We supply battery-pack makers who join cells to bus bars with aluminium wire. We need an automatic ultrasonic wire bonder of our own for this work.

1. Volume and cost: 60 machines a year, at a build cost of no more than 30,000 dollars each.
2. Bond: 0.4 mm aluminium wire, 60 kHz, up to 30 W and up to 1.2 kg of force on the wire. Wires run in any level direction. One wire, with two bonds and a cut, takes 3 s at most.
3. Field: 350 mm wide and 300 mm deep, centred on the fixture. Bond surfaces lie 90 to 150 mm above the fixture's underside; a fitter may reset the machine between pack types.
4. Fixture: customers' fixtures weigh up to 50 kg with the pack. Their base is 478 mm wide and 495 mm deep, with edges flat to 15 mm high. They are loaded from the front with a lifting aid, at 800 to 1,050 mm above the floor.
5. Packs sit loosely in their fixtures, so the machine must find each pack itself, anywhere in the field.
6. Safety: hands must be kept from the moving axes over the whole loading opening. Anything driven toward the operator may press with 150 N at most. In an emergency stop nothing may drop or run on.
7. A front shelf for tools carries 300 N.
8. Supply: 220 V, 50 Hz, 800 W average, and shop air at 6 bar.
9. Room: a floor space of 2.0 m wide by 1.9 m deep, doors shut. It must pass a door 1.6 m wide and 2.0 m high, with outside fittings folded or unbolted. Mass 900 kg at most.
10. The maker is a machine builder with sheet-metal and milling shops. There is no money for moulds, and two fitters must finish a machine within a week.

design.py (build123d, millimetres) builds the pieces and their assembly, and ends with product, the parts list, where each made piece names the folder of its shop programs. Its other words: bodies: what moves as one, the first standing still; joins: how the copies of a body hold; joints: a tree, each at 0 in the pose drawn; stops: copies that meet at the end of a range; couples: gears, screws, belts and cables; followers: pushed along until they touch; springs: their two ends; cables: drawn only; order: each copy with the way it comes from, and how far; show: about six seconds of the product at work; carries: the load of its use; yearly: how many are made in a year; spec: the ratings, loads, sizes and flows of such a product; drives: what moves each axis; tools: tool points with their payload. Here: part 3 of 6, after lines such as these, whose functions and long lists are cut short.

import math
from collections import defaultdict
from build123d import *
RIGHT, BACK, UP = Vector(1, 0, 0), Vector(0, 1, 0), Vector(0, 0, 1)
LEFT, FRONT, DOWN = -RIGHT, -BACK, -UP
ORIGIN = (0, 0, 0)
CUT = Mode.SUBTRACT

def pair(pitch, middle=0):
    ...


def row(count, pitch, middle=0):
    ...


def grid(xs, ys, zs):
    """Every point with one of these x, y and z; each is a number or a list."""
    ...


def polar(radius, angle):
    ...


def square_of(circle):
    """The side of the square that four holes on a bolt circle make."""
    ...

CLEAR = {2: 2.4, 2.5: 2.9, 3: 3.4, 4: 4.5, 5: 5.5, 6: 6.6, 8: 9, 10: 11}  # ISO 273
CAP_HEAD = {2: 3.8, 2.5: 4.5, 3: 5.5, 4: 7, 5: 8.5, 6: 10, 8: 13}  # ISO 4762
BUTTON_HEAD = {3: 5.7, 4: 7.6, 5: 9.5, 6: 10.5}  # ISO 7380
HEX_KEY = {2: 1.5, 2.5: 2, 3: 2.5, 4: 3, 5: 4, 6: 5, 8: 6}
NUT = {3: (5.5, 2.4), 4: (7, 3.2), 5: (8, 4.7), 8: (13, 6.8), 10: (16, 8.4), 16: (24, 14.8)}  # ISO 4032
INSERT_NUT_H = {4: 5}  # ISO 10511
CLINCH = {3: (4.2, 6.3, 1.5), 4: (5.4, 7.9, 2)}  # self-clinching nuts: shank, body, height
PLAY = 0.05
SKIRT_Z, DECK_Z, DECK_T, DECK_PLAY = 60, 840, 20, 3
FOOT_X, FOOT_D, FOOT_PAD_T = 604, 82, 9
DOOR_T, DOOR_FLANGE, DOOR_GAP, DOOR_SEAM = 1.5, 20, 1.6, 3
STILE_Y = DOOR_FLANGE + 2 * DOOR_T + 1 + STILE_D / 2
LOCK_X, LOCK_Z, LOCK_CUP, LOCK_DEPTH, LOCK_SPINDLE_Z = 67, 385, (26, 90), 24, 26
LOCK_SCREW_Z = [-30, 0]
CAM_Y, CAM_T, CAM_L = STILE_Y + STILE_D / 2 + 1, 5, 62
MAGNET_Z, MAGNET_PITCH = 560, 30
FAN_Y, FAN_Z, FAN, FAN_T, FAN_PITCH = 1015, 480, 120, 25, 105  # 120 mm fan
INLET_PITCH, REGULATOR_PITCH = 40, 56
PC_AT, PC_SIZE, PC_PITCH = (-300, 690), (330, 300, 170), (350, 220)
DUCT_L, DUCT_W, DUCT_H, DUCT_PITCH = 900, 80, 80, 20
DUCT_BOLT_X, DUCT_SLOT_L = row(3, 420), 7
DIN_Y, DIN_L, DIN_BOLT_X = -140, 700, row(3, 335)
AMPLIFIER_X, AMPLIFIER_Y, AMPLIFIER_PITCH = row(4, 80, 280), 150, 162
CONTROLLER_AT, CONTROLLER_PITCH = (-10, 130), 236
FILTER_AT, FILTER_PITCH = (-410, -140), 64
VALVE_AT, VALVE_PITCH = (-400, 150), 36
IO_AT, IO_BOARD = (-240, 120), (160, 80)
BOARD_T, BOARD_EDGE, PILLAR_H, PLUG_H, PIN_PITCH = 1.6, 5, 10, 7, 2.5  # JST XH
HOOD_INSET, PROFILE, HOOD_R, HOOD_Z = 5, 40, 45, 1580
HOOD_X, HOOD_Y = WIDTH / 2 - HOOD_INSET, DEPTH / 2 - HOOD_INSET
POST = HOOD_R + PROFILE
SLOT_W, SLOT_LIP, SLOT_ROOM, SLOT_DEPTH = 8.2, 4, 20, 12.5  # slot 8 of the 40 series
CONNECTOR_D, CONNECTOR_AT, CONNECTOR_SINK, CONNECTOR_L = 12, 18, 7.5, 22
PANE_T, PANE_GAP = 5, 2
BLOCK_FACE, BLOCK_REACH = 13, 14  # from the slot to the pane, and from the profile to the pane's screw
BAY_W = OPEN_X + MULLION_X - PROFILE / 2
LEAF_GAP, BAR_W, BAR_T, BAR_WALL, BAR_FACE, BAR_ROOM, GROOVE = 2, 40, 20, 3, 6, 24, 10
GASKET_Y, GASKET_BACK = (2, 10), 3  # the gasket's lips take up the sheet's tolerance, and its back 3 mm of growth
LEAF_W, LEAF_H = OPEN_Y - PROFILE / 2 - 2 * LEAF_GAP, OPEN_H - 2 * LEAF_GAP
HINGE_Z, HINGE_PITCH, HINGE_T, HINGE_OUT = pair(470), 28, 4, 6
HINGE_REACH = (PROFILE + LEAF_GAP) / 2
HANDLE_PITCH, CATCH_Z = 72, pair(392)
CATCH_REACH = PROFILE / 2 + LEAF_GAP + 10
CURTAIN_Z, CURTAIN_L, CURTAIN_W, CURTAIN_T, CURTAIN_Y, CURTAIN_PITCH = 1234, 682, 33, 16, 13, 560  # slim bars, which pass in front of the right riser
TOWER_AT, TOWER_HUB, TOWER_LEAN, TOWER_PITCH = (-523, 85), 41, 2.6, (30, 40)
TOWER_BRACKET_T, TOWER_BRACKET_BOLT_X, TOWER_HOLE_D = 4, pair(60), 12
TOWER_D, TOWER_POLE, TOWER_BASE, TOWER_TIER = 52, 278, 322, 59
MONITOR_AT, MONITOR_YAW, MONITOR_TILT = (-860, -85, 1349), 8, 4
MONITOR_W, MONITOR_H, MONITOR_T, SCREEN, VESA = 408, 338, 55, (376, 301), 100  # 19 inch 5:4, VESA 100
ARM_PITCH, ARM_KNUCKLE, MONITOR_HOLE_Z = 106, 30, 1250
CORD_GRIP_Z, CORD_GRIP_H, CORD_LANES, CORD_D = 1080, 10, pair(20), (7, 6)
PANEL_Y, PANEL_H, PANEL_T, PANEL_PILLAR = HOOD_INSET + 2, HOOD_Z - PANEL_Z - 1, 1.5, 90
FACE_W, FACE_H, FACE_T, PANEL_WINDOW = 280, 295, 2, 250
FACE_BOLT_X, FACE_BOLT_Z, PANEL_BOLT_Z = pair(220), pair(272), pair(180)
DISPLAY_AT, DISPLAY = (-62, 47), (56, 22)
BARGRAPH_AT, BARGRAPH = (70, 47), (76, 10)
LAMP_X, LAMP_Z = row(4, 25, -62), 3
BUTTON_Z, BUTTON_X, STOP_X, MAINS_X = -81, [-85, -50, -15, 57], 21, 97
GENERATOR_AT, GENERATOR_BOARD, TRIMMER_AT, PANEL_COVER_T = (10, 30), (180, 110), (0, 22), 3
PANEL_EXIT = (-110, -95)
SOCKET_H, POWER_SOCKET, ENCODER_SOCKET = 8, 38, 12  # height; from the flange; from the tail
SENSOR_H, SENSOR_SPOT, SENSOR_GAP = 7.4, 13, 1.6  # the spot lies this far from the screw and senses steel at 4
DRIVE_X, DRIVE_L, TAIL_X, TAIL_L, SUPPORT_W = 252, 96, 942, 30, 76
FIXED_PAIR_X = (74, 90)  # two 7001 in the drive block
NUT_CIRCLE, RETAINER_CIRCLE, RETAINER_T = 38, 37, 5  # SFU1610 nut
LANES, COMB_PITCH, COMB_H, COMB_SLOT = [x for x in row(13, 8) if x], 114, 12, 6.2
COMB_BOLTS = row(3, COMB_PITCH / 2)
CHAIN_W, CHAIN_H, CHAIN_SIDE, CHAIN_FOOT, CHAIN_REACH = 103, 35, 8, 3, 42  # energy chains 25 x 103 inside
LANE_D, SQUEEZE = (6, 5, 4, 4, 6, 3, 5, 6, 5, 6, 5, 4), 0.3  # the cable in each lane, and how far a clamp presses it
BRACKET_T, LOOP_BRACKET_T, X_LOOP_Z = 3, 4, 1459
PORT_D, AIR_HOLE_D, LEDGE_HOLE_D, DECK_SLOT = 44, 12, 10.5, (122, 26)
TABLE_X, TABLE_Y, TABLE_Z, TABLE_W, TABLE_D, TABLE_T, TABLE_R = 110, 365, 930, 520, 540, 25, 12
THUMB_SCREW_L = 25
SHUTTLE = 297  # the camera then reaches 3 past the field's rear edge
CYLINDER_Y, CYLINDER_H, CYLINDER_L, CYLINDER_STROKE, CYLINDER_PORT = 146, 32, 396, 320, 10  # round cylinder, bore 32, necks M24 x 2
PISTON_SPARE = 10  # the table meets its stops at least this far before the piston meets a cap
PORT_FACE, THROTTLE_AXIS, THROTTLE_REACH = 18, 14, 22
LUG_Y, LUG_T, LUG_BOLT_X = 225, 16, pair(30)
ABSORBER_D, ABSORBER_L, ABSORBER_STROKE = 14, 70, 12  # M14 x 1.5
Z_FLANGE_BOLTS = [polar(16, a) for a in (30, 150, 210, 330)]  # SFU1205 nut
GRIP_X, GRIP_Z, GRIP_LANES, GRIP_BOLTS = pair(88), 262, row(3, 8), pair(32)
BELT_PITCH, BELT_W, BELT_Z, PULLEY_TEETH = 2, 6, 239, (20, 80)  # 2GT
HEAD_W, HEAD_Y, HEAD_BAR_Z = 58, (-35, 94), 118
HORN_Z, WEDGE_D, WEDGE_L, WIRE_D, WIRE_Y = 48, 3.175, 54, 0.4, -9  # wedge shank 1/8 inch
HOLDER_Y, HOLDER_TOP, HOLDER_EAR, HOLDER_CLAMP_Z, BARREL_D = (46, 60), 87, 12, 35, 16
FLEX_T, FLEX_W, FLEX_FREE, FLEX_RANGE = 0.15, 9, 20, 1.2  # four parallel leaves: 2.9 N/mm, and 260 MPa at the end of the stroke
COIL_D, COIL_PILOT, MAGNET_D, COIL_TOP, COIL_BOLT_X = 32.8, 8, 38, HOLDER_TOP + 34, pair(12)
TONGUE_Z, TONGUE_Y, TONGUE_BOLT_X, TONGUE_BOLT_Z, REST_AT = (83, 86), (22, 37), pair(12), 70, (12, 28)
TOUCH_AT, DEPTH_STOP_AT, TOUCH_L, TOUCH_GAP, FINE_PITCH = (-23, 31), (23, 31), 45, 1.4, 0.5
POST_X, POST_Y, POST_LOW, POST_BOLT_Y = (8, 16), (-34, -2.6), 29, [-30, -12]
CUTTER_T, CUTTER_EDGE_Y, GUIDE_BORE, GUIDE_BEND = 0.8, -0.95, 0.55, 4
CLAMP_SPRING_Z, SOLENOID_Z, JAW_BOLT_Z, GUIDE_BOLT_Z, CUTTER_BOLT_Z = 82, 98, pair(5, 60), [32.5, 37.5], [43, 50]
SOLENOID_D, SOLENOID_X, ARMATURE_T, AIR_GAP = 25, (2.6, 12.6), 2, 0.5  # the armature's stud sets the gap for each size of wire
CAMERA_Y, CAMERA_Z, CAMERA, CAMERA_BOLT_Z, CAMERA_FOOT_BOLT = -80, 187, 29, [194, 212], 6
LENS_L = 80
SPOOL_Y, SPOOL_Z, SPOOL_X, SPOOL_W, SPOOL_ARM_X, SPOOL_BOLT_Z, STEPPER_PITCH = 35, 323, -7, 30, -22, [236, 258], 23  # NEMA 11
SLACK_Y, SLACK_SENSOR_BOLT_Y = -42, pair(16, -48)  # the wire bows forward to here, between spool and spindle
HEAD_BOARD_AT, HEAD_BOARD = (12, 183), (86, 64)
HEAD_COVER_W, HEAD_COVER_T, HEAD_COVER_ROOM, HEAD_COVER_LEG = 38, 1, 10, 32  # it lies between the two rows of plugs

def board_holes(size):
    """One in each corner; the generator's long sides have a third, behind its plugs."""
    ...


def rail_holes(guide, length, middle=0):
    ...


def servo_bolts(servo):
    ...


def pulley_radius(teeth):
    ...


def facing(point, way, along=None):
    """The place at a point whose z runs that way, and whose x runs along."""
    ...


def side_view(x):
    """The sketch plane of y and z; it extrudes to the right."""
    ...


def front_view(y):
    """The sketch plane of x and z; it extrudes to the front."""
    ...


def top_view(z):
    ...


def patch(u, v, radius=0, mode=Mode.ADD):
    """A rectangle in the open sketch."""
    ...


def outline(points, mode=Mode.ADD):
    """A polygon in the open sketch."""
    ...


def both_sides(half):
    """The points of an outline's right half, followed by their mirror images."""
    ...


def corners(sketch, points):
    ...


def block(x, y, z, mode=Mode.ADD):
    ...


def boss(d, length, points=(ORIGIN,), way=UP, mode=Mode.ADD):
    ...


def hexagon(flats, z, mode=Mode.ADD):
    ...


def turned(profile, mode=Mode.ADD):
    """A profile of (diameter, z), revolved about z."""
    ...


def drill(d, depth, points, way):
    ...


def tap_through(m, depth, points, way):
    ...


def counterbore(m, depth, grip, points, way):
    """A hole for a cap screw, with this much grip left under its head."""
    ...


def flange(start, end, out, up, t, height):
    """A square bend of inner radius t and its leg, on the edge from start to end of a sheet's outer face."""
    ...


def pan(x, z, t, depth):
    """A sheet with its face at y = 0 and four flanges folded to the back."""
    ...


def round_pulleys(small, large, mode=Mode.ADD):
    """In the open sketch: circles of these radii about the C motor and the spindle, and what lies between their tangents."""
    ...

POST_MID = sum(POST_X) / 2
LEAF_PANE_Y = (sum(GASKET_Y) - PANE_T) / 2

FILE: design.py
def make_tower_bracket():
    """An angle under the roof, which leads a knock on the tower past the acrylic into the top rail."""
    t, half, y = TOWER_BRACKET_T, TOWER_BRACKET_BOLT_X[1] + 10, TOWER_AT[1] - HOOD_INSET - HOOD_R
    with BuildPart() as p:
        block(2 * half, (2 * t, 2 * y), (-t, 0))
        flange((-half, 2 * t, 0), (half, 2 * t, 0), FRONT, DOWN, t, 30)
        drill(CLEAR[5], t, grid(TOWER_BRACKET_BOLT_X, 0, -BLOCK_FACE), BACK)
        drill(TOWER_HOLE_D, t, [(0, y, 0)], DOWN)
        tap_through(4, t, grid(pair(TOWER_PITCH[0]), pair(TOWER_PITCH[1], y), 0), DOWN)
    return p.part


def make_curtain_bracket():
    """An angle: one leg lies on the back of a profile, the other behind the bar."""
    t = BRACKET_T
    with BuildPart() as p:
        block((2 * t, PROFILE / 2 + 10), (0, t), 24)
        flange((2 * t, 0, -12), (2 * t, 0, 12), LEFT, BACK, t, CURTAIN_Y + 10)
        drill(CLEAR[5], t, [(PROFILE / 2, 0, 0)], BACK)
        drill(CLEAR[4], t, [(0, CURTAIN_Y, 0)], RIGHT)
    return p.part


# ================================================================ control panel and boards
PANEL_DEPTH = PANEL_T + PANEL_PILLAR
PANEL_SLOT_Y = HOOD_INSET + PROFILE / 2 - PANEL_Y
GENERATOR_PLACE = facing((GENERATOR_AT[0], 0, GENERATOR_AT[1]), FRONT, RIGHT)


def make_panel_box():
    with BuildPart() as p:
        pan(BAY_W, PANEL_H, PANEL_T, PANEL_DEPTH)
        with BuildSketch(front_view(PANEL_T)):
            RectangleRounded(PANEL_WINDOW, PANEL_WINDOW, 5)
        extrude(amount=PANEL_T, mode=CUT)
        drill(CLEAR[4], PANEL_T, grid(FACE_BOLT_X, 0, FACE_BOLT_Z), BACK)
        drill(CLEAR[5], PANEL_T, grid([-BAY_W / 2, BAY_W / 2 - PANEL_T], PANEL_SLOT_Y, PANEL_BOLT_Z), RIGHT)
    return p.part


def make_panel_face():
    with BuildPart() as p:
        with BuildSketch(front_view(FACE_T)):
            RectangleRounded(FACE_W, FACE_H, 3)
            for at, (w, h) in ((DISPLAY_AT, DISPLAY), (BARGRAPH_AT, BARGRAPH)):
                with Locations(at):
                    Rectangle(w + 0.2, h + 0.2, mode=CUT)
        extrude(amount=FACE_T)
        drill(CLEAR[4], FACE_T, grid(FACE_BOLT_X, 0, FACE_BOLT_Z), BACK)
        drill(8.2, FACE_T, grid(LAMP_X, 0, LAMP_Z), BACK)
        drill(16.2, FACE_T, grid(BUTTON_X, 0, BUTTON_Z), BACK)
        drill(22.3, FACE_T, grid([STOP_X, MAINS_X], 0, BUTTON_Z), BACK)  # IEC 60947-5-1, 22 mm
    return p.part


def make_panel_cover():
    t = PANEL_COVER_T
    with BuildPart() as p:
        with BuildSketch(front_view(t)):
            RectangleRounded(BAY_W, PANEL_H, 3)
        extrude(amount=t)
        drill(CLEAR[4], t, grid(FACE_BOLT_X, 0, FACE_BOLT_Z), BACK)
        drill(PORT_D, t, [(PANEL_EXIT[0], 0, PANEL_EXIT[1])], BACK)
        drill(8, t, [(GENERATOR_PLACE * Pos(TRIMMER_AT)).position], BACK)  # a driver reaches the frequency trimmer
        tap_through(3, t, [(GENERATOR_PLACE * Pos(q)).position for q in grid(*board_holes(GENERATOR_BOARD), 0)], BACK)
    return p.part


def bare_board(size):
    with BuildPart() as p:
        block(*size, (0, BOARD_T))
        drill(3.2, BOARD_T, grid(*board_holes(size), 0), UP)
    return p.part


def make_generator_board():
    return bare_board(GENERATOR_BOARD)


def make_head_board():
    return bare_board(HEAD_BOARD)


def make_head_board_cover():
    """A slotted hat over the coil driver; its feet lie under the board's screws, and air rises through its open ends."""
    t, room, leg, foot = HEAD_COVER_T, HEAD_COVER_ROOM, HEAD_COVER_LEG, HEAD_BOARD[0] / 2
    with BuildPart() as p:
        with BuildSketch(front_view(HEAD_COVER_W / 2)) as hat:
            outline(both_sides([(leg - t, room), (leg - t, 0), (foot, 0), (foot, t), (leg, t), (leg, room + t)]))
            fillet(corners(hat, both_sides([(leg - t, room), (leg, t)])), t)
            fillet(corners(hat, both_sides([(leg - t, 0), (leg, room + t)])), 2 * t)
        extrude(amount=HEAD_COVER_W)
        for side in (-1, 1):
            block((side * (leg + 2 * t), side * foot), HEAD_BOARD[1], (0, t))
        with BuildSketch(top_view(room)), Locations(*grid(row(8, 7), 0, 0)):
            Rectangle(3, 26)
        extrude(amount=t, mode=CUT)
        drill(CLEAR[3], t, grid(*board_holes(HEAD_BOARD), 0), UP)
    return p.part


def make_interface_board():
    return bare_board(IO_BOARD)


# ================================================================ bought: fasteners and bearings
def make_cap_screw(m, length, head=None):
    head = head or CAP_HEAD[m]
    with BuildPart() as p:
        turned([(0, -length), (0.8 * m, -length), (m, 0.1 * m - length), (m, 0), (head, 0), (head, 0.9 * m), (0.9 * head, m), (0, m)])
        hexagon(HEX_KEY[m], (m / 2, m), CUT)
    return p.part


def make_button_screw(m, length):
    head = BUTTON_HEAD[m]
    with BuildPart() as p:
        turned([(0, -length), (0.8 * m, -length), (m, 0.1 * m - length), (m, 0), (head, 0), (head, 0.1 * m), (0.8 * head, 0.33 * m), (0.45 * head, 0.55 * m), (0, 0.55 * m)])
        hexagon(0.62 * m, (0.2 * m, m), CUT)
    return p.part


def make_countersunk_screw(m, length):
    with BuildPart() as p:
        turned([(0, -length), (m, -length), (m, -0.62 * m), (2.24 * m, 0), (0, 0)])
        hexagon(0.62 * m, (-0.4 * m, 0), CUT)
    return p.part


def make_set_screw(m, length):
    with BuildPart() as p:
        turned([(0, -length), (0.75 * m, -length), (m, 0.12 * m - length), (m, 0), (0, 0)])
        hexagon(m / 2, (-m / 2, 0), CUT)
    return p.part


def ring_nut(d, flats, height):
    with BuildPart() as p:
        hexagon(flats, (0, height))
        boss(d, height, mode=CUT)
    return p.part


def make_nut(m):
    return ring_nut(m, *NUT[m])


def make_insert_nut(m):
    (flats, low), top = NUT[m], INSERT_NUT_H[m]
    with BuildPart() as p:
        add(make_nut(m))
        turned([(m, low), (0.94 * flats, low), (0.8 * flats, top), (m, top)])
    return p.part


def make_clinch_nut(m):
    shank, body, height = CLINCH[m]
    with BuildPart() as p:
        turned([(m, -0.9), (shank, -0.9), (shank, 0), (body, 0), (body, height), (m, height)])
    return p.part


def make_panel_nut(d):
    return ring_nut(d, d + 5, 3)


def make_neck_nut():
    return ring_nut(24, 32, 8)


def make_fine_nut():
    return ring_nut(5, 7, 2.5)


def make_absorber_nut():
    return ring_nut(ABSORBER_D, 19, 5)


def make_panel_pillar():
    return ring_nut(4, 8, PANEL_PILLAR)


def make_board_pillar():
    with BuildPart() as p:
        hexagon(5, (0, PILLAR_H))
        boss(3, 5, way=DOWN)
        boss(3, 7, [(0, 0, PILLAR_H)], DOWN, CUT)
    return p.part


def ring(bore, outside, width):
    with BuildPart() as p:
        turned([(bore, 0), (outside, 0), (outside, width), (bore, width)])
    return p.part


def make_inner_ring(bore, outside, width):
    return ring(bore, bore + 0.32 * (outside - bore), width)


def make_outer_ring(bore, outside, width):
    return ring(bore + 0.32 * (outside - bore) + 0.1, outside, width)


def make_door_washer():
    return ring(5.3, 12, DOOR_GAP)


def make_dowel(d, length):
    with BuildPart() as p:
        boss(d, length)
        chamfer(p.edges().filter_by(GeomType.CIRCLE), d / 10)
    return p.part


def shoulder_screw(m, d, shoulder):
    with BuildPart() as p:
        turned([(0, -6), (m, -6), (m, 0), (d - 0.02, 0), (d - 0.02, shoulder), (d + 4, shoulder), (d + 4, shoulder + m), (0, shoulder + m)])
        hexagon(HEX_KEY[m], (shoulder + m / 2, shoulder + m), CUT)
    return p.part


def make_pivot_screw():
    return shoulder_screw(4, 5, 4)


def knurled_head(z):
    """The 30 x 6 head of DIN 467 and DIN 653 in M8."""
    with BuildSketch(top_view(z)) as rim:
        Circle(15)
        with PolarLocations(15, 30):
            Rectangle(1, 1, rotation=45, mode=CUT)
    extrude(rim.sketch, 6)


def make_thumb_nut():
    with BuildPart() as p:
        boss(16, 2)
        knurled_head(2)
        boss(8, 8, mode=CUT)
    return p.part


def make_thumb_screw():
    with BuildPart() as p:
        turned([(0, -THUMB_SCREW_L), (6.5, -THUMB_SCREW_L), (8, 1 - THUMB_SCREW_L), (8, 0), (0, 0)])
        knurled_head(0)
    return p.part

def make_locknut(d, collar, reach, outside):
    """Its collar bears on the inner ring at z = 0."""
    with BuildPart() as p:
        turned([(d, 0), (collar, 0), (collar, reach), (outside, reach), (outside, reach + 7), (d, reach + 7)])
        with Locations((0, 0, reach)), PolarLocations(outside / 2, 4):
            Box(3, 4, 14, mode=CUT)
    return p.part


# ================================================================ bought: guides, screws, motors and sensors
def rail_section(guide, play=0, mode=Mode.ADD):
    half, h = guide["w"] / 2 + play, guide["h"]
    outline(both_sides([(half, 0), (half, 0.45 * h), (half - 0.1 * h, 0.55 * h), (half - 0.1 * h, 0.65 * h), (half, 0.75 * h), (half, h + play)]), mode)


def make_guide_rail(guide, length):
    with BuildPart() as p:
        with BuildSketch(side_view(-length / 2)):
            rail_section(guide)
        extrude(amount=length)
        counterbore(guide["m"], guide["h"], guide["grip"], grid(rail_holes(guide, length), 0, guide["h"]), DOWN)
    return p.part


def block_holes(guide):
    return grid(pair(guide["along"]), pair(guide["across"]), guide["top"])


def make_guide_block(guide):
    with BuildPart() as p:
        with BuildSketch(side_view(-guide["block_l"] / 2)):
            patch(guide["block_w"], (0.3 * guide["h"], guide["top"]))
            rail_section(guide, PLAY, CUT)
        extrude(amount=guide["block_l"])
        for end in (-0.5, 0.5):
            block((0.64 * end * guide["block_l"], end * guide["block_l"]), guide["block_w"], (guide["top"] - 0.6, guide["top"]), CUT)
        boss(guide["m"], guide["thread"], block_holes(guide), DOWN, CUT)
    return p.part


def make_ball_screw():
    """SFU1610 with machined ends; z = 0 is the shoulder at the fixed bearings."""
    tail, seat_d = TAIL_X - DRIVE_X - FIXED_PAIR_X[1], 10.01  # the tail bearing is pressed on a 10 m5 seat
    with BuildPart() as p:
        turned([(0, -50), (9, -50), (10, -49.5), (10, -32), (12, -32), (12, 0), (15, 0), (15, 8), (16, 8), (16, tail - 6), (14, tail - 6),
                (14, tail), (seat_d, tail), (seat_d, tail + 9.5), (9, tail + 10), (0, tail + 10)])
    return p.part


def make_z_ball_screw():
    with BuildPart() as p:
        turned([(0, -110), (11, -110), (12, -109.5), (12, 0), (8, 0), (8, 36), (6, 36), (6, 49.5), (5, 50), (0, 50)])
    return p.part


def ball_nut(screw, body, length, collar, flats, m, bolts):
    with BuildPart() as p:
        turned([(screw + 2 * PLAY, -length), (body - 0.02, -length), (body - 0.02, 0), (collar, 0), (collar, 10), (screw + 2 * PLAY, 10)])
        block(collar + 2, flats, (-length, 10), Mode.INTERSECT)
        drill(CLEAR[m], 10, bolts, UP)
    return p.part


def make_ball_nut():
    return ball_nut(16, 28, 47, 48, 40, 5, grid(pair(square_of(NUT_CIRCLE)), pair(square_of(NUT_CIRCLE)), 0))


def make_z_ball_nut():
    return ball_nut(12, 24, 30, 40, 30, 4, [(x, y, 0) for x, y in Z_FLANGE_BOLTS])


def make_coupling(outside, length, motor, screw):
    """Two clamp hubs and a disc pack; the motor's side is at +z."""
    half = length / 2
    with BuildPart() as p:
        turned([(screw, -half), (outside, -half), (outside, -3), (outside - 4, -3), (outside - 4, 3), (outside, 3), (outside, half), (motor, half), (motor, 0), (screw, 0)])
    return p.part


def make_servo(servo, length):
    """The flange's face lies at z = 0 and the shaft points up; the keyed plugs for power and encoder stand at +y."""
    side = servo["side"]
    with BuildPart() as p:
        with BuildSketch():
            RectangleRounded(side, side, 2)
        extrude(amount=-length)
        with BuildSketch(top_view(-servo["t"])), GridLocations(side, side, 2, 2):
            RectangleRounded(side - square_of(servo["circle"]) + 9, side - square_of(servo["circle"]) + 9, 4)
        extrude(amount=-length, mode=CUT)
        boss(servo["pilot"] - 0.02, 2.5)
        boss(servo["shaft"] + 2 * PLAY, 33, [(0, 0, 2.5)], DOWN, CUT)
        drill(CLEAR[4], servo["t"], [(x, y, 0) for x, y in servo_bolts(servo)], DOWN)
        for z in (-POWER_SOCKET, ENCODER_SOCKET - length):
            block(16, (side / 2, side / 2 + SOCKET_H), tuple(pair(14, z)))
    return p.part


def make_servo_shaft(servo):
    with BuildPart() as p:
        boss(servo["shaft"], servo["reach"] + 30.4, [(0, 0, servo["reach"])], DOWN)
        block(servo["shaft"], (-servo["shaft"], 0.5 - servo["shaft"] / 2), (6, servo["reach"]), CUT)
    return p.part


def make_pulley(teeth, bore, hub):
    """About the belt's middle; the hub with its set screw lies at +z."""
    radius = pulley_radius(teeth)
    with BuildPart() as p:
        with BuildSketch(top_view(-3.5)):
            Circle(radius)
            with PolarLocations(radius - 0.2, teeth):
                Circle(0.55, mode=CUT)
        extrude(amount=7)
        boss(2 * radius + 4, 1, [(0, 0, -4.5), (0, 0, 3.5)])
        boss(hub, 9, [(0, 0, 4.5)])
        boss(bore, 18, [(0, 0, -4.5)], mode=CUT)
        boss(3, hub, [(0, 0, 9)], FRONT, CUT)
    return p.part


def make_belt():
    with BuildPart() as p:
        with BuildSketch():
            round_pulleys(*[pulley_radius(teeth) + 1 for teeth in PULLEY_TEETH])
            round_pulleys(*[pulley_radius(teeth) for teeth in PULLEY_TEETH], CUT)  # the belt has 116 teeth
        extrude(amount=BELT_W / 2, both=True)
    return p.part


def make_buffer(d, length, m, stud):
    with BuildPart() as p:
        turned([(0, -stud), (m, -stud), (m, 0), (d, 0), (d, length - 1), (d - 2, length), (0, length)])
    return p.part


def make_sensor():
    """About its screw; its lead leaves at -x."""
    with BuildPart() as p:
        block((-8, SENSOR_SPOT + 6), 12, (0, SENSOR_H))
        counterbore(3, SENSOR_H, 4, [(0, 0, SENSOR_H)], DOWN)
    return p.part


def make_sensor_box():
    with BuildPart() as p:
        block(20, 34, (0, 12))
        counterbore(3, 12, 4, [(0, 0, 12)], DOWN)
    return p.part


CYLINDER_PORTS = grid(-PORT_FACE, 0, [CYLINDER_PORT, CYLINDER_L - CYLINDER_PORT])
PORT_THREAD = 9.7  # G1/8


def make_cylinder():
    """z = 0 is the rear shoulder; the ports look to -x."""
    cap = 50 + CYLINDER_STROKE
    with BuildPart() as p:
        turned([(0, -16), (22, -16), (24, -15), (24, 0), (38, 0), (38, 20), (35, 20), (35, CYLINDER_L - 20), (38, CYLINDER_L - 20), (38, CYLINDER_L), (24, CYLINDER_L),
                (24, CYLINDER_L + 22), (12.1, CYLINDER_L + 22), (12.1, cap), (32, cap), (32, 26), (0, 26)])
        boss(16, 2, CYLINDER_PORTS, LEFT, CUT)
        boss(PORT_THREAD, 8, CYLINDER_PORTS, RIGHT, CUT)
    return p.part


def make_throttle():
    """A banjo on a port at z = 0, with its hose at +x and its needle's knob on top."""
    with BuildPart() as p:
        turned([(0, -6), (PORT_THREAD, -6), (PORT_THREAD, 0), (14, 0), (14, 21), (6, 21), (6, 25), (10, 25), (10, 30), (0, 30)])
        boss(11, THROTTLE_REACH, [(0, 0, THROTTLE_AXIS)], RIGHT)
    return p.part


ROD_END, PISTON_Z = TABLE_Y + LUG_Y + 20 - CYLINDER_Y, (26 + PISTON_SPARE, 50 + PISTON_SPARE)
REED_Y, REED_L, REED_Z = [CYLINDER_Y + sum(PISTON_Z) / 2 + y for y in (0, SHUTTLE)], 26, (17.5, 24)
REED_W, CLIP_W, CLIP_T = 7, 8, 0.3


def make_piston_rod():
    low, high = PISTON_Z
    with BuildPart() as p:
        turned([(0, low), (31.9, low), (31.9, high), (12, high), (12, ROD_END - 42), (10, ROD_END - 42), (10, ROD_END), (0, ROD_END)])
    return p.part


def make_reed_switch():
    """It lies on top of the cylinder's tube, which runs along y."""
    with BuildPart() as p:
        block(REED_W, REED_L, REED_Z)
    return p.part


def make_switch_clip():
    """A band that is opened, laid round tube and switch, and drawn tight."""
    tube, corner = REED_Z[0], Vector(REED_W / 2, REED_Z[1])
    tangent = polar(tube, math.degrees(math.atan2(corner.Y, corner.X) - math.acos(tube / corner.length)))
    with BuildPart() as p:
        with BuildSketch(front_view(CLIP_W / 2)) as band:
            Circle(tube)
            outline(both_sides([tangent, (corner.X, corner.Y)]))
            inside = band.sketch_local
            offset(amount=CLIP_T)
            add(inside, mode=CUT)
        extrude(amount=CLIP_W)
    return p.part


def make_shock_absorber():
    """Its stop collar ends at z = 0."""
    with BuildPart() as p:
        turned([(5, 0), (ABSORBER_D - 1, 0), (ABSORBER_D, 0.5), (ABSORBER_D, ABSORBER_L), (0, ABSORBER_L), (0, 30 + ABSORBER_STROKE), (9, 30 + ABSORBER_STROKE), (9, 20), (5, 20)])
    return p.part


def make_absorber_plunger():
    with BuildPart() as p:
        turned([(0, -ABSORBER_STROKE), (4.9, -ABSORBER_STROKE), (4.9, 20), (8.9, 20), (8.9, 30), (0, 30)])
    return p.part


# ================================================================ bought: bond head and optics
def make_transducer():
    """Horn, barrel at the node, piezo rings and back mass along z; the wedge crosses it at z = 0."""
    front, back = HOLDER_Y
    with BuildPart() as p:
        turned([(0, -5), (8, -5), (8, 6), (13, front - 6), (13, front - 2), (BARREL_D, front - 1), (BARREL_D, back), (19, back), (19, back + 2),
                (17, back + 2), (17, back + 16), (18, back + 16), (18, back + 22), (8, back + 22), (8, back + 25), (0, back + 25)])
        boss(WEDGE_D + 0.02, 10, [(0, -5, 0)], BACK, CUT)
        boss(2.5, 5, way=DOWN, mode=CUT)
    return p.part


def make_wedge():
    with BuildPart() as p:
        turned([(0, 0), (1.2, 0), (WEDGE_D, 9), (WEDGE_D, WEDGE_L), (0, WEDGE_L)])
        with BuildSketch(front_view(1)):
            outline([(-0.25, 0), (0.25, 0), (0, 0.35)])
        extrude(amount=2, mode=CUT)
    return p.part


def make_cutter():
    """It stands between wire guide and wedge, away from the loop; at the depth stop its edge is level with the wedge's foot."""
    front, back, edge, top = POST_Y[1], POST_Y[1] + CUTTER_T, FLEX_RANGE, CUTTER_BOLT_Z[1] + 4
    with BuildPart() as p:
        with BuildSketch(front_view(0)):
            outline([(-1, edge), (1, edge), (2, 18), (POST_X[1], 34), (POST_X[1], top), (POST_X[0], top), (POST_X[0], HORN_Z - 6), (-2, HORN_Z - 6), (-2, 18)])
        extrude(amount=-front)
        with BuildSketch(side_view(0)):
            outline([(CUTTER_EDGE_Y, edge), (back, 9), (back, top), (front, top), (front, 9), (CUTTER_EDGE_Y - 0.5, edge + 1), (CUTTER_EDGE_Y - 0.05, edge)])
        extrude(amount=POST_X[1], both=True, mode=Mode.INTERSECT)
        drill(CLEAR[2], CUTTER_T, grid(POST_MID, front, CUTTER_BOLT_Z), BACK)
    return p.part


GUIDE_WAY = [(WIRE_Y, POST_LOW + 2), (-3.5, 3.1), (-2.3, 1.9), (-0.6, 0.2)]  # y and z of root, knee and mouth, and of the wedge's groove


def make_wire_guide():
    """A flat finger whose narrow bore curves to 45 degrees and aims at the wedge's groove."""
    root, knee, (y, z), groove = GUIDE_WAY
    with BuildPart() as p:
        block((-3.5, POST_X[0]), tuple(pair(8, WIRE_Y)), (POST_LOW + 1, POST_LOW + 11))
        with BuildSketch(side_view(0)):
            outline([(WIRE_Y - 3, root[1]), (knee[0] - 1, knee[1] - 0.5), (y - 0.4, z - 0.4), (y + 0.4, z + 0.4), (knee[0] + 0.6, 5), (WIRE_Y + 3, root[1])])
        extrude(amount=1.2, both=True)
        with BuildLine(side_view(0)) as way:
            FilletPolyline(root, knee, groove, radius=GUIDE_BEND)
        with BuildSketch(Plane((0, *root), z_dir=Vector(0, *knee) - Vector(0, *root))):
            Circle(GUIDE_BORE / 2)
        sweep(path=way.wire(), mode=CUT)
        boss(1.6, 12, [(0, WIRE_Y, POST_LOW + 1.5)], UP, CUT)
        boss(2, 4.6, grid(POST_X[0], WIRE_Y, GUIDE_BOLT_Z), LEFT, CUT)
    return p.part


def make_coil_magnet():
    with BuildPart() as p:
        turned([(0, 0), (MAGNET_D - 0.04, 0), (MAGNET_D - 0.04, 24), (34, 24), (34, 8), (28, 8), (28, 24), (0, 24)])
        boss(3, 7, grid(COIL_BOLT_X, 0, 0), mode=CUT)
    return p.part


def make_voice_coil():
    """It runs with 0.6 of air all round; under it are its pilot and an M4 stud."""
    with BuildPart() as p:
        turned([(0, -12), (4, -12), (4, -2), (COIL_PILOT - 0.02, -2), (COIL_PILOT - 0.02, 0), (COIL_D, 0), (COIL_D, 22), (29.2, 22), (29.2, 8), (0, 8)])
    return p.part


def make_touch_sensor():
    with BuildPart() as p:
        turned([(0, 0), (4, 0), (5, 0.5), (5, TOUCH_L), (0, TOUCH_L)])
    return p.part


def make_depth_stop():
    with BuildPart() as p:
        turned([(0, 0), (3, 0), (5, 1), (5, TOUCH_L), (0, TOUCH_L)])
        hexagon(2.5, (TOUCH_L - 3, TOUCH_L), CUT)
    return p.part


def make_rest_screw():
    return shoulder_screw(3, 4, HEAD_BAR_Z - TONGUE_Z[0])


def make_solenoid():
    d, length = SOLENOID_D - 2 * PLAY, SOLENOID_X[1] - SOLENOID_X[0]
    with BuildPart() as p:
        turned([(3, 0), (d, 0), (d, length), (0, length), (0, 6), (3, 6)])
    return p.part


def make_armature():
    with BuildPart() as p:
        turned([(0, -10), (3, -10), (3, 0), (SOLENOID_D - 1, 0), (SOLENOID_D - 1, ARMATURE_T), (0, ARMATURE_T)])
    return p.part


CAMERA_THREADS = grid(-CAMERA / 2, pair(20), [z - CAMERA_Z for z in CAMERA_BOLT_Z])


def make_camera():
    with BuildPart() as p:
        with BuildSketch():
            RectangleRounded(CAMERA, CAMERA, 1.5)
        extrude(amount=42)
        turned([(25.4, -8), (28, -8), (28, 0), (25.4, 0)])  # C-mount
        block(16, 14, (42, 52))
        boss(3, 5, CAMERA_THREADS, RIGHT, CUT)
    return p.part


def make_lens():
    with BuildPart() as p:
        turned([(0, 4), (25.4, 4), (25.4, 0), (30, 0), (30, -10), (18, -18), (18, -LENS_L), (14, -LENS_L), (14, 2 - LENS_L), (0, 2 - LENS_L)])
    return p.part


def make_ring_light():
    with BuildPart() as p:
        turned([(18.1, 6), (44, 0), (50, 0), (50, 12), (30, 12), (30, 20), (18.1, 20)])
        boss(3, 16, [(0, 0, 16)], FRONT, CUT)
    return p.part


def make_stepper():
    with BuildPart() as p:
        block(28, 28, (-32, 0))
        chamfer(p.edges().filter_by(Axis.Z), 1.5)
        boss(22, 2)
        boss(5.1, 22.1, [(0, 0, 2)], DOWN, CUT)
        boss(2.5, 4, grid(pair(STEPPER_PITCH), pair(STEPPER_PITCH), 0), DOWN, CUT)
        block(12, (14, 19), (-30, -22))
    return p.part


def make_stepper_shaft():
    with BuildPart() as p:
        boss(5, 40, [(0, 0, -20)])
        block((2, 3), 5, (6, 20), CUT)
    return p.part


def make_spool():
    with BuildPart() as p:
        turned([(10, 0), (88, 0), (88, 2), (70, 2), (70, SPOOL_W - 2), (88, SPOOL_W - 2), (88, SPOOL_W), (10, SPOOL_W)])
    return p.part


SLACK_SENSOR_THREADS = grid(SPOOL_ARM_X + BRACKET_T, SLACK_SENSOR_BOLT_Y, 0)


def make_slack_sensor():
    """A fork whose band of light the wire's slack loop crosses."""
    with BuildPart() as p:
        with BuildSketch():
            patch(-2 * (SPOOL_ARM_X + BRACKET_T), (SLACK_Y - 20, SLACK_Y + 12), 2)
            patch(18, (SLACK_Y - 12, SLACK_Y + 14), 1, CUT)
        extrude(amount=5, both=True)
        boss(3, 7, SLACK_SENSOR_THREADS, RIGHT, CUT)
    return p.part


# ================================================================ bought: hood fittings
def make_hammer_nut(m):
    """z = 0 is the profile's face; its head lies across the slot, along y."""
    with BuildPart() as p:
        block(7.8, 16, (-SLOT_LIP - 3, -SLOT_LIP))
        boss(7.7, 2.5, [(0, 0, -SLOT_LIP)])
        boss(m, 8, way=DOWN, mode=CUT)
    return p.part


def make_connector():
    """It lies in the slot of a bar that ends at z = 0, with its barrel in the cross hole; x = 0 is the bar's face."""
    with BuildPart() as p:
        block((-12, -1), 8, (0, CONNECTOR_L))
        boss(CONNECTOR_D - 0.04, 11, [(-1, 0, CONNECTOR_AT)], LEFT)
        block(30, 30, (CONNECTOR_L, 30), CUT)
        drill(5.3, CONNECTOR_L, [(-CONNECTOR_SINK, 0, 0)], UP)
    return p.part


def make_pane_block():
    """It stands on a profile at z = 0; the pane lies on it at +y."""
    with BuildPart() as p:
        block(25, (-12, BLOCK_FACE), (0, 23))
        fillet(p.edges().filter_by(Axis.Y).group_by(Axis.Z)[-1], 3)
        counterbore(5, 23, 7, [(0, 0, 23)], DOWN)
        boss(5, 7.5, [(0, BLOCK_FACE, BLOCK_REACH)], FRONT, CUT)
    return p.part


def make_hinge_leaf(side):
    """About its pin; the leaf on the post has side -1, and both lie on the plane y = HINGE_OUT."""
    with BuildPart() as p:
        block((0, side * 29), (HINGE_OUT - HINGE_T, HINGE_OUT), 54)
        fillet(p.edges().filter_by(Axis.Y).sort_by_distance(ORIGIN)[2:], 4)
        boss(12.2, 54, [(0, 0, -27)], mode=CUT)
        for low, high in [(-12.9, 12.9)] if side > 0 else [(-27, -13), (13, 27)]:
            boss(11, high - low, [(0, 0, low)])
            block((0, side * 8), (HINGE_OUT - HINGE_T, HINGE_OUT - 1), (low, high))
        boss(5.1 if side > 0 else 5, 50, [(0, 0, -25)], mode=CUT if side > 0 else Mode.ADD)
        drill(CLEAR[5], HINGE_T, grid(side * HINGE_REACH, HINGE_OUT, pair(HINGE_PITCH)), FRONT)
    return p.part


def make_cleat():
    room, thick, leg = (BAR_WALL, BAR_WALL + BAR_ROOM), (BAR_FACE, BAR_T - BAR_WALL), (BAR_WALL, 70)
    with BuildPart() as p:
        block(leg, thick, room)
        block(room, thick, leg)
    return p.part


def make_pane_gasket():
    with BuildPart() as p:
        for inset, y, mode in ((BAR_W - GROOVE, GASKET_Y, Mode.ADD), (BAR_W - GROOVE + GASKET_BACK, (LEAF_PANE_Y, LEAF_PANE_Y + PANE_T), CUT), (BAR_W, GASKET_Y, CUT)):
            block(LEAF_W - 2 * inset, y, LEAF_H - 2 * inset, mode)
    return p.part


def make_door_handle():
    with BuildPart() as p:
        with BuildSketch(side_view(-7)):
            patch(64, HANDLE_PITCH + 16, 16)
            patch(46, HANDLE_PITCH - 14, 8, CUT)
            patch((0, 40), 2 * HANDLE_PITCH, mode=CUT)
        extrude(amount=14)
        boss(5, 12, grid(0, 0, pair(HANDLE_PITCH)), FRONT, CUT)
    return p.part


def make_strike():
    with BuildPart() as p:
        turned([(0, -6), (4, -6), (4, 0), (14, 0), (14, 2), (0, 2)])
    return p.part


def make_door_catch():
    """It lies across a mullion's inner face at z = 0 and reaches to both leaves."""
    with BuildPart() as p:
        block(2 * CATCH_REACH + 18, 44, (0, 4))
        for x in pair(2 * CATCH_REACH):
            block(tuple(pair(18, x)), 44, (BAR_T + 2 - PROFILE, 0))
        drill(CLEAR[5], 4, [ORIGIN], UP)
    return p.part


def make_curtain_bar():
    """Its back lies at x = 0, and it looks to +x."""
    with BuildPart() as p:
        with BuildSketch():
            patch((0, CURTAIN_W), CURTAIN_T, 4)
            patch((CURTAIN_W - 2, CURTAIN_W), 8, mode=CUT)
        extrude(amount=CURTAIN_L / 2 - 10, both=True)
        boss(4, 9, grid(0, 0, pair(CURTAIN_PITCH)), RIGHT, CUT)
    return p.part


def make_curtain_window():
    """The dark window and both end caps."""
    with BuildPart() as p:
        with BuildSketch(top_view(-CURTAIN_L / 2), top_view(CURTAIN_L / 2 - 10)):
            patch((0, CURTAIN_W), CURTAIN_T, 4)
        extrude(amount=10)
        block((CURTAIN_W - 2, CURTAIN_W), 8, CURTAIN_L)
        boss(9, 12, [(CURTAIN_W / 2, 0, -CURTAIN_L / 2)], DOWN)
    return p.part


def make_tower_foot():
    with BuildPart() as p:
        with BuildSketch(top_view(-TOWER_HUB)):
            RectangleRounded(TOWER_PITCH[0] + 12, TOWER_PITCH[1] + 10, 5)
        extrude(amount=4)
        block(34, (0, 14), (-TOWER_HUB, 0))
        boss(54, 14, way=BACK)
        boss(8, 15, way=FRONT)
        boss(13, 3, [(0, -13.05, 0)], FRONT)
        for recess in ((7, 1.5), (1.5, 7)):
            block(recess[0], (-17, -14.5), recess[1], CUT)
        drill(CLEAR[4], 4, grid(pair(TOWER_PITCH[0]), pair(TOWER_PITCH[1]), -TOWER_HUB), UP)
    return p.part


def make_tower_pole():
    with BuildPart() as p:
        turned([(0, 27.5), (26, 27.5), (26, 46), (20, 46), (20, TOWER_POLE - 10), (24, TOWER_POLE - 10), (24, TOWER_POLE), (TOWER_D - 8, TOWER_POLE),
                (TOWER_D, TOWER_POLE + 5), (TOWER_D, TOWER_BASE), (0, TOWER_BASE)])
        boss(54, 14, way=FRONT)
        block(16, (-9, 0), (0, 30))
        boss(8.1, 14, way=FRONT, mode=CUT)
        boss(30, 1, [(0, -13, 0)], FRONT, CUT)
        with Locations((0, 0, TOWER_POLE + 24)), PolarLocations(TOWER_D / 2, 3, 200, 30):
            Box(3, 1.5, 18, mode=CUT)  # the buzzer's slots
    return p.part


def make_tower_lens():
    ribs = [(TOWER_D - 1 - k % 2, 12 + 2.6 * k) for k in range(18)]
    with BuildPart() as p:
        turned([(0, 0), (TOWER_D, 0), (TOWER_D, 11), *ribs, (TOWER_D - 1, TOWER_TIER), (0, TOWER_TIER)])
    return p.part


def make_tower_cap():
    with BuildPart() as p:
        boss(TOWER_D + 1, 19)
        fillet(p.edges().sort_by(Axis.Z)[-1], 3)
    return p.part


def make_monitor():
    """Its face lies at y = 0."""
    with BuildPart() as p:
        with BuildSketch(front_view(24)):
            RectangleRounded(MONITOR_W, MONITOR_H, 7)
        extrude(amount=24)
        fillet(p.faces().sort_by(Axis.Y)[0].edges(), 2)
        with BuildSketch(front_view(24)):
            RectangleRounded(340, 250, 20)
        with BuildSketch(front_view(MONITOR_T)):
            RectangleRounded(280, 240, 20)
        loft()
        block(SCREEN[0], (0, 4), tuple(pair(SCREEN[1], 1)), CUT)
        boss(4, 10, grid(pair(VESA), MONITOR_T, pair(VESA)), FRONT, CUT)
    return p.part


def make_screen():
    with BuildPart() as p:
        block(SCREEN[0], (3, 4), tuple(pair(SCREEN[1], 1)))
    return p.part


def make_monitor_key():
    with BuildPart() as p:
        boss(7, 1.5, way=FRONT)
    return p.part


MONITOR = Pos(MONITOR_AT) * Rot(Z=MONITOR_YAW) * Rot(X=-MONITOR_TILT)
ARM_END = (MONITOR * Pos(0, MONITOR_T + ARM_KNUCKLE, 0)).position
ARM_ROOT = Vector(-HOOD_X, HOOD_INSET + POST - PROFILE / 2, ARM_END.Z)


def make_monitor_arm():
    """A wall plate, two links and the ball that the head clamps."""
    end = ARM_END - ARM_ROOT
    shoulder, elbow, wrist = Vector(-24, 0, 0), Vector(-120, -22, 0), end + BACK * 40
    with BuildPart() as p:
        block((-4, 0), 30, ARM_PITCH + 16)
        block((-24, 0), 24, (-44, -24))
        for a, b, z in ((shoulder, elbow, -26), (elbow, wrist, -10)):
            with BuildSketch(top_view(z)):
                SlotCenterPoint((a + b) / 2, b, 26)
            extrude(amount=20)
        boss(29, 60, [shoulder + DOWN * 46])
        boss(29, 42, [elbow + DOWN * 28])
        boss(12, 30, [end], BACK)
        with Locations(end):
            Sphere(12)
        drill(CLEAR[5], 4, grid(0, 0, pair(ARM_PITCH)), LEFT)
    return p.part


def make_monitor_head():
    with BuildPart() as p:
        with BuildSketch(front_view(3)):
            RectangleRounded(VESA + 16, VESA + 16, 8)
        extrude(amount=3)
        boss(34, ARM_KNUCKLE + 6, way=BACK)
        with Locations((0, ARM_KNUCKLE, 0)):
            Sphere(12.05, mode=CUT)
        drill(CLEAR[4], 3, grid(pair(VESA), 0, pair(VESA)), BACK)
    return p.part


def make_ferrite():
    with BuildPart() as p:
        turned([(7, -21), (14, -21), (21, -16), (21, 16), (14, 21), (7, 21)])
    return p.part


def make_cord_grip():
    """A saddle that presses two cables onto a profile at z = 0."""
    with BuildPart() as p:
        block(34, 16, (0, CORD_GRIP_H))
        for x, d in zip(CORD_LANES, CORD_D):
            block(tuple(pair(d + 0.2, x)), 16, (0, d - SQUEEZE), CUT)
        drill(CLEAR[5], CORD_GRIP_H, [ORIGIN], UP)
    return p.part


def make_slide_grip(lanes):
    """A saddle that presses three cables onto the Z slide at z = 0."""
    with BuildPart() as p:
        block(40, 12, (0, CORD_GRIP_H))
        for x, lane in zip(GRIP_LANES, lanes):
            block(tuple(pair(LANE_D[lane] + 0.2, x)), 12, (0, LANE_D[lane] - SQUEEZE), CUT)
        drill(CLEAR[3], CORD_GRIP_H, grid(GRIP_BOLTS, 0, 0), UP)
    return p.part


def make_chain_end():
    """A foot under the comb, and two cheeks that take the chain's first link at -y."""
    with BuildPart() as p:
        block(COMB_PITCH + 10, (-CHAIN_REACH, 8), (0, CHAIN_FOOT))
        with BuildSketch(*[side_view(x) for x in pair(CHAIN_W + CHAIN_SIDE)]):
            patch((-CHAIN_REACH, -12), (0, CHAIN_H), 8)
        extrude(amount=CHAIN_SIDE / 2, both=True)
        drill(CLEAR[4], CHAIN_FOOT, grid(COMB_BOLTS, 0, 0), UP)
    return p.part


def make_earth_lug():
    with BuildPart() as p:
        with BuildSketch():
            RectangleRounded(14, 34, 3)
        extrude(amount=2)
        drill(CLEAR[5], 2, [ORIGIN], UP)
    return p.part


def make_grommet(d, grip):
    with BuildPart() as p:
        turned([(d - 4, 2), (d + 6, 2), (d + 6, 0), (d, 0), (d, -grip - 1), (d - 4, -grip - 1)])
    return p.part


def make_slot_grommet():
    length, width = DECK_SLOT
    with BuildPart() as p:
        for grow, z, height, mode in ((0, -DECK_T - 1, DECK_T + 1, Mode.ADD), (6, 0, 2, Mode.ADD), (-4, -DECK_T - 1, DECK_T + 3, CUT)):
            with BuildSketch(top_view(z)):
                SlotOverall(length + grow, width + grow)
            extrude(amount=height, mode=mode)
    return p.part


# ================================================================ bought: controls; z = 0 is the panel's face
def make_push_button():
    with BuildPart() as p:
        turned([(0, -30), (14, -30), (14, -16), (16, -16), (16, 0), (19, 0), (19, 1), (16, 2.5), (12, 2.5), (12, 1.5), (11, 1.5), (11, 3.5), (0, 3.5)])
    return p.part


def make_ledge_button():
    with BuildPart() as p:
        turned([(0, -24), (12, -24), (12, 0), (16, 0), (16, 4), (13, 4), (13, 13), (11, 14), (0, 14)])
    return p.part


def make_pilot_lamp():
    with BuildPart() as p:
        turned([(0, -16), (8, -16), (8, 0), (10, 0), (9, 2), (5, 2), (3, 4), (0, 4)])
    return p.part


def make_stop_switch():
    with BuildPart() as p:
        turned([(0, -45), (22, -45), (22, 0), (42, 0), (42, 4), (30, 12), (30, 16), (0, 16)])
    return p.part


def make_stop_mushroom():
    with BuildPart() as p:
        turned([(0, 16), (24, 16), (24, 21), (40, 21), (40, 28), (34, 33), (20, 35), (19, 33.5), (0, 33.5)])
    return p.part


def make_mains_switch():
    with BuildPart() as p:
        with BuildSketch():
            RectangleRounded(30, 56, 3)
        extrude(amount=12)
        block(22, 8, (12, 14))  # the lamp's lens between the keys
        boss(22, 45, way=DOWN)
    return p.part


def make_mains_key():
    with BuildPart() as p:
        with BuildSketch(top_view(12)):
            RectangleRounded(24, 20, 2)
        extrude(amount=3)
    return p.part


def meter(size, windows, lamps=()):
    """A bezel with sunk windows, a body through the panel, and a spring barb at each end."""
    half = size[0] / 2
    with BuildPart() as p:
        block(size[0] + 3, size[1] + 3, (0, 1))
        with BuildSketch(front_view(size[1] / 2)):
            outline(both_sides([(half, 0), (half, -FACE_T - PLAY), (half + 0.6, -FACE_T - PLAY), (half, -10), (half, -24),
                                (half - 3, -24), (half - 3, -25)]))
            for side in (-1, 1):
                patch((side * (half - 1), side * (half - 2.5)), (-25, -1), mode=CUT)
        extrude(amount=size[1])
        for x in windows:
            block(tuple(x), size[1] - 3, (0.4, 1), CUT)
        if lamps:
            boss(2.5, 0.6, lamps, DOWN, CUT)
    return p.part


def make_power_display():
    return meter(DISPLAY, [pair(11.5, x) for x in row(4, 13)])


def make_bar_graph():
    half = BARGRAPH[0] / 2
    return meter(BARGRAPH, [(7 - half, half - 3)], grid(4 - half, pair(5), 1))


def make_isolator():
    with BuildPart() as p:
        block(48, 48, (0, 6))
        boss(36, 12)
        block(10, 40, (0, 26))
        boss(22, 50, way=DOWN)
        block(3, (0, 12.6), (-1.8, 0))
    return p.part


def make_mains_inlet():
    with BuildPart() as p:
        block(INLET_PITCH + 10, 36, (0, 3))
        block(26, 30, (-24, 0))
        block(22, (-11, 5), (-14, 3), CUT)
        for x, y in ((-7, -5), (7, -5), (0, -1)):
            block(tuple(pair(2, x)), tuple(pair(4, y)), (-14, -2))
        drill(CLEAR[3], 3, grid(pair(INLET_PITCH), 0, 0), UP)
    return p.part


def make_regulator():
    with BuildPart() as p:
        block(REGULATOR_PITCH + 12, (0, 38), (0, 2))
        block(40, 40, (0, 50))
        boss(30, 60, [(0, 0, 30)], BACK)
        boss(34, 95, [(0, 0, 30)], FRONT)
        boss(38, 66)
        drill(CLEAR[4], 2, grid(pair(REGULATOR_PITCH), 30, 0), UP)
    return p.part


# ================================================================ bought: cabinet fittings and electrics
def make_foot():
    with BuildPart() as p:
        turned([(0, FOOT_PAD_T), (FOOT_D, FOOT_PAD_T), (FOOT_D, 18), (FOOT_D - 14, 27), (36, 35), (16, 35), (16, 115), (0, 115)])
        hexagon(24, (34, 43))
    return p.part


def make_foot_pad():
    with BuildPart() as p:
        turned([(0, 0), (FOOT_D - 4, 0), (FOOT_D - 1, 2), (FOOT_D - 1, FOOT_PAD_T), (0, FOOT_PAD_T)])
    return p.part


def make_lock_body():
    with BuildPart() as p:
        with BuildSketch(front_view(0)):
            SlotOverall(LOCK_CUP[1] + 12, LOCK_CUP[0] + 8, rotation=90)
        extrude(amount=5)
        chamfer(p.faces().sort_by(Axis.Y)[0].edges(), 2)
        with BuildSketch(front_view(LOCK_DEPTH)):
            SlotOverall(LOCK_CUP[1], LOCK_CUP[0], rotation=90)
        extrude(amount=LOCK_DEPTH)
        block(20, (-5, 4), (-18, LOCK_SPINDLE_Z - 8), CUT)
        boss(17, 6.5, [(0, 0, -32)], FRONT)
        block(2, (-6.5, -3), tuple(pair(9, -32)), CUT)  # keyway
        boss(12.1, LOCK_DEPTH + 5, [(0, -5, LOCK_SPINDLE_Z)], BACK, CUT)
        boss(4, 9, grid(0, LOCK_DEPTH, LOCK_SCREW_Z), FRONT, CUT)
    return p.part


def make_lock_handle():
    """About its spindle, with the lever sprung out."""
    with BuildPart() as p:
        with BuildSketch(side_view(-9.5)):
            outline([(-5.05, 7), (-11, 7), (-38, -34), (-32, -38), (-11, -7), (-5.05, -7)])
        extrude(amount=19)
        boss(12, CAM_Y + 6, [(0, -6, 0)], BACK)
        block(8, (0, CAM_Y + CAM_T - 0.2), 8)
        boss(5, 12, [(0, CAM_Y + CAM_T, 0)], FRONT, CUT)
    return p.part


def make_lock_yoke():
    z = (LOCK_SCREW_Z[0] - 8, LOCK_SCREW_Z[1] + 8)
    with BuildPart() as p:
        block(LOCK_CUP[0] + 7, (DOOR_T, LOCK_DEPTH + 2), z)
        block(LOCK_CUP[0] + 3, (DOOR_T, LOCK_DEPTH), z, CUT)
        drill(CLEAR[4], 2, grid(0, LOCK_DEPTH, LOCK_SCREW_Z), BACK)
    return p.part


def make_door_magnet():
    with BuildPart() as p:
        block((-14, 0), (DOOR_T, STILE_Y - 7), MAGNET_PITCH + 14)
        block((-3, 0), (DOOR_T, STILE_Y + 7), MAGNET_PITCH + 14)
        drill(CLEAR[4], 3, grid(0, STILE_Y, pair(MAGNET_PITCH)), LEFT)
    return p.part


FAN_BOLTS = grid(pair(FAN_PITCH), pair(FAN_PITCH), 0)


def make_fan():
    with BuildPart() as p:
        with BuildSketch():
            RectangleRounded(FAN, FAN, 6)
            Circle(FAN / 2 - 2, mode=CUT)
            Circle(21)
        extrude(amount=FAN_T)
        block(FAN - 2, 5, (0, 3))
        block(5, FAN - 2, (0, 3))
        with Locations((0, 0, 14)), PolarLocations(36, 7):
            Box(36, 24, 1.5, rotation=(40, 0, 0))
        drill(CLEAR[4], FAN_T, FAN_BOLTS, UP)
    return p.part


def make_fan_guard():
    with BuildPart() as p:
        with BuildSketch():
            for angle in (45, 135):
                Rectangle(FAN_PITCH * math.sqrt(2), 3, rotation=angle)
            with Locations(*FAN_BOLTS):
                Circle(4.5)
        extrude(amount=2)
        for d in range(24, FAN, 18):
            turned([(d - 2, 1.5), (d + 2, 1.5), (d + 2, 3.5), (d - 2, 3.5)])
        drill(CLEAR[4], 2, FAN_BOLTS, UP)
    return p.part


def make_computer():
    with BuildPart() as p:
        block(PC_SIZE[0], PC_SIZE[1], (0, PC_SIZE[2]))
        block(PC_PITCH[0] + 16, PC_PITCH[1] + 30, (0, 2))
        with Locations(*grid(row(9, 14, -70), -PC_SIZE[1] / 2, PC_SIZE[2] / 2)):
            Box(6, 4, 110, mode=CUT)
        with Locations(*grid(row(4, 50), PC_SIZE[1] / 2, 110)):
            Box(28, 20, 18)
        drill(CLEAR[4], 2, grid(pair(PC_PITCH[0]), pair(PC_PITCH[1]), 0), UP)
    return p.part


def make_amplifier():
    """Its plugs look down to the duct."""
    with BuildPart() as p:
        block(56, 146, (0, 130))
        block(56, AMPLIFIER_PITCH + 12, (0, 4))
        block(52, (-83, -73), (16, 76))
        with Locations(*grid(28, 0, row(9, 8, 50))):
            Box(16, 146, 4, mode=CUT)
        block(36, (45, 62), (129, 130), CUT)
        block(12, (-83, -73), (16, 76), CUT)
        drill(CLEAR[4], 4, grid(0, pair(AMPLIFIER_PITCH), 0), UP)
    return p.part

def lugged_case(pitch, depth, height):
    """A case with a screw lug at each end."""
    with BuildPart() as p:
        block(pitch - 14, depth, (0, height))
        fillet(p.edges().filter_by(Axis.Z), 3)
        block(pitch + 12, 30, (0, 4))
        drill(CLEAR[4], 4, grid(pair(pitch), 0, 0), UP)
    return p.part


def make_controller():
    return lugged_case(CONTROLLER_PITCH, 120, 76)


def make_mains_filter():
    return lugged_case(FILTER_PITCH, 90, 44)


def make_valve():
    with BuildPart() as p:
        block(24, 70, (0, 48))
        block(22, (-85, -35), (4, 58))
        block(VALVE_PITCH + 12, 30, (0, 4))
        drill(CLEAR[4], 4, grid(pair(VALVE_PITCH), 0, 0), UP)
    return p.part


def make_door_stud():
    """Flanged stud, two ring lugs and two nuts."""
    with BuildPart() as p:
        turned([(0, 0), (9, 0), (9, 1), (4, 1), (4, 14), (0, 14)])
        hexagon(7, (1, 4))
        boss(8, 2, [(0, 0, 4)])
        block(4, 26, (4, 6))
        hexagon(7, (6, 9))
    return p.part


def make_earth_stud():
    with BuildPart() as p:
        add(make_door_stud())
        boss(4, 6, way=DOWN)
    return p.part


def make_din_rail():
    """EN 60715, 35 x 7.5."""
    with BuildPart() as p:
        with BuildSketch(side_view(-DIN_L / 2)):
            outline(both_sides([(13.5, 0), (13.5, 6.5), (17.5, 6.5), (17.5, 7.5), (12.5, 7.5), (12.5, 1)]))
        extrude(amount=DIN_L)
        drill(CLEAR[4], 1, grid(DIN_BOLT_X, 0, 0), UP)
    return p.part


def make_din_device(width, height):
    """A stepped case whose foot clips behind the lips of the rail."""
    with BuildPart() as p:
        with BuildSketch(side_view(-width / 2)):
            outline(both_sides([(17.5, 7.5), (17.5, 6.5), (17, 6.5), (18, 3), (19, 3), (19, 7.5), (45, 7.5), (45, height - 16), (24, height - 16), (24, height)]))
        extrude(amount=width)
        boss(5, 4, grid(row(int(width // 10), 10), pair(70), height - 16), DOWN, CUT)
    return p.part


def make_duct():
    with BuildPart() as p:
        with BuildSketch(front_view(DUCT_W / 2)):
            patch(DUCT_L, (0, DUCT_H))
            with Locations(*grid(row(DUCT_L // DUCT_PITCH, DUCT_PITCH), DUCT_H / 2 + 10, 0)):
                Rectangle(11, DUCT_H, mode=CUT)
        extrude(amount=DUCT_W)
        block(DUCT_L, DUCT_W - 4, (2, DUCT_H), CUT)
        for y in pair(DUCT_W):
            block(DUCT_L, tuple(pair(1.2, y)), (DUCT_H - 4.5, DUCT_H - 2), CUT)
        with BuildSketch(), Locations(*grid(DUCT_BOLT_X, 0, 0)):
            SlotOverall(DUCT_SLOT_L, CLEAR[4])  # of the slots punched along its floor, those that take a screw
        extrude(amount=2, mode=CUT)
    return p.part


def make_duct_lid():
    """Its lips snap into the duct's grooves."""
    half = DUCT_W / 2
    with BuildPart() as p:
        with BuildSketch(side_view(-DUCT_L / 2)):
            outline(both_sides([(half, 0), (half, -2), (half - 0.5, -2), (half + 0.2, -4), (half + 1.5, -4), (half + 1.5, 1.5)]))
        extrude(amount=DUCT_L)
    return p.part


# ================================================================ where each copy goes, in the order of assembly
PLACES, BODIES = defaultdict(list), defaultdict(list, frame=[])
JOINS, JOINTS, STOPS, COUPLES, FOLLOWERS, DRIVES, SPRINGS, ORDER = [], [], [], [], [], [], [], []
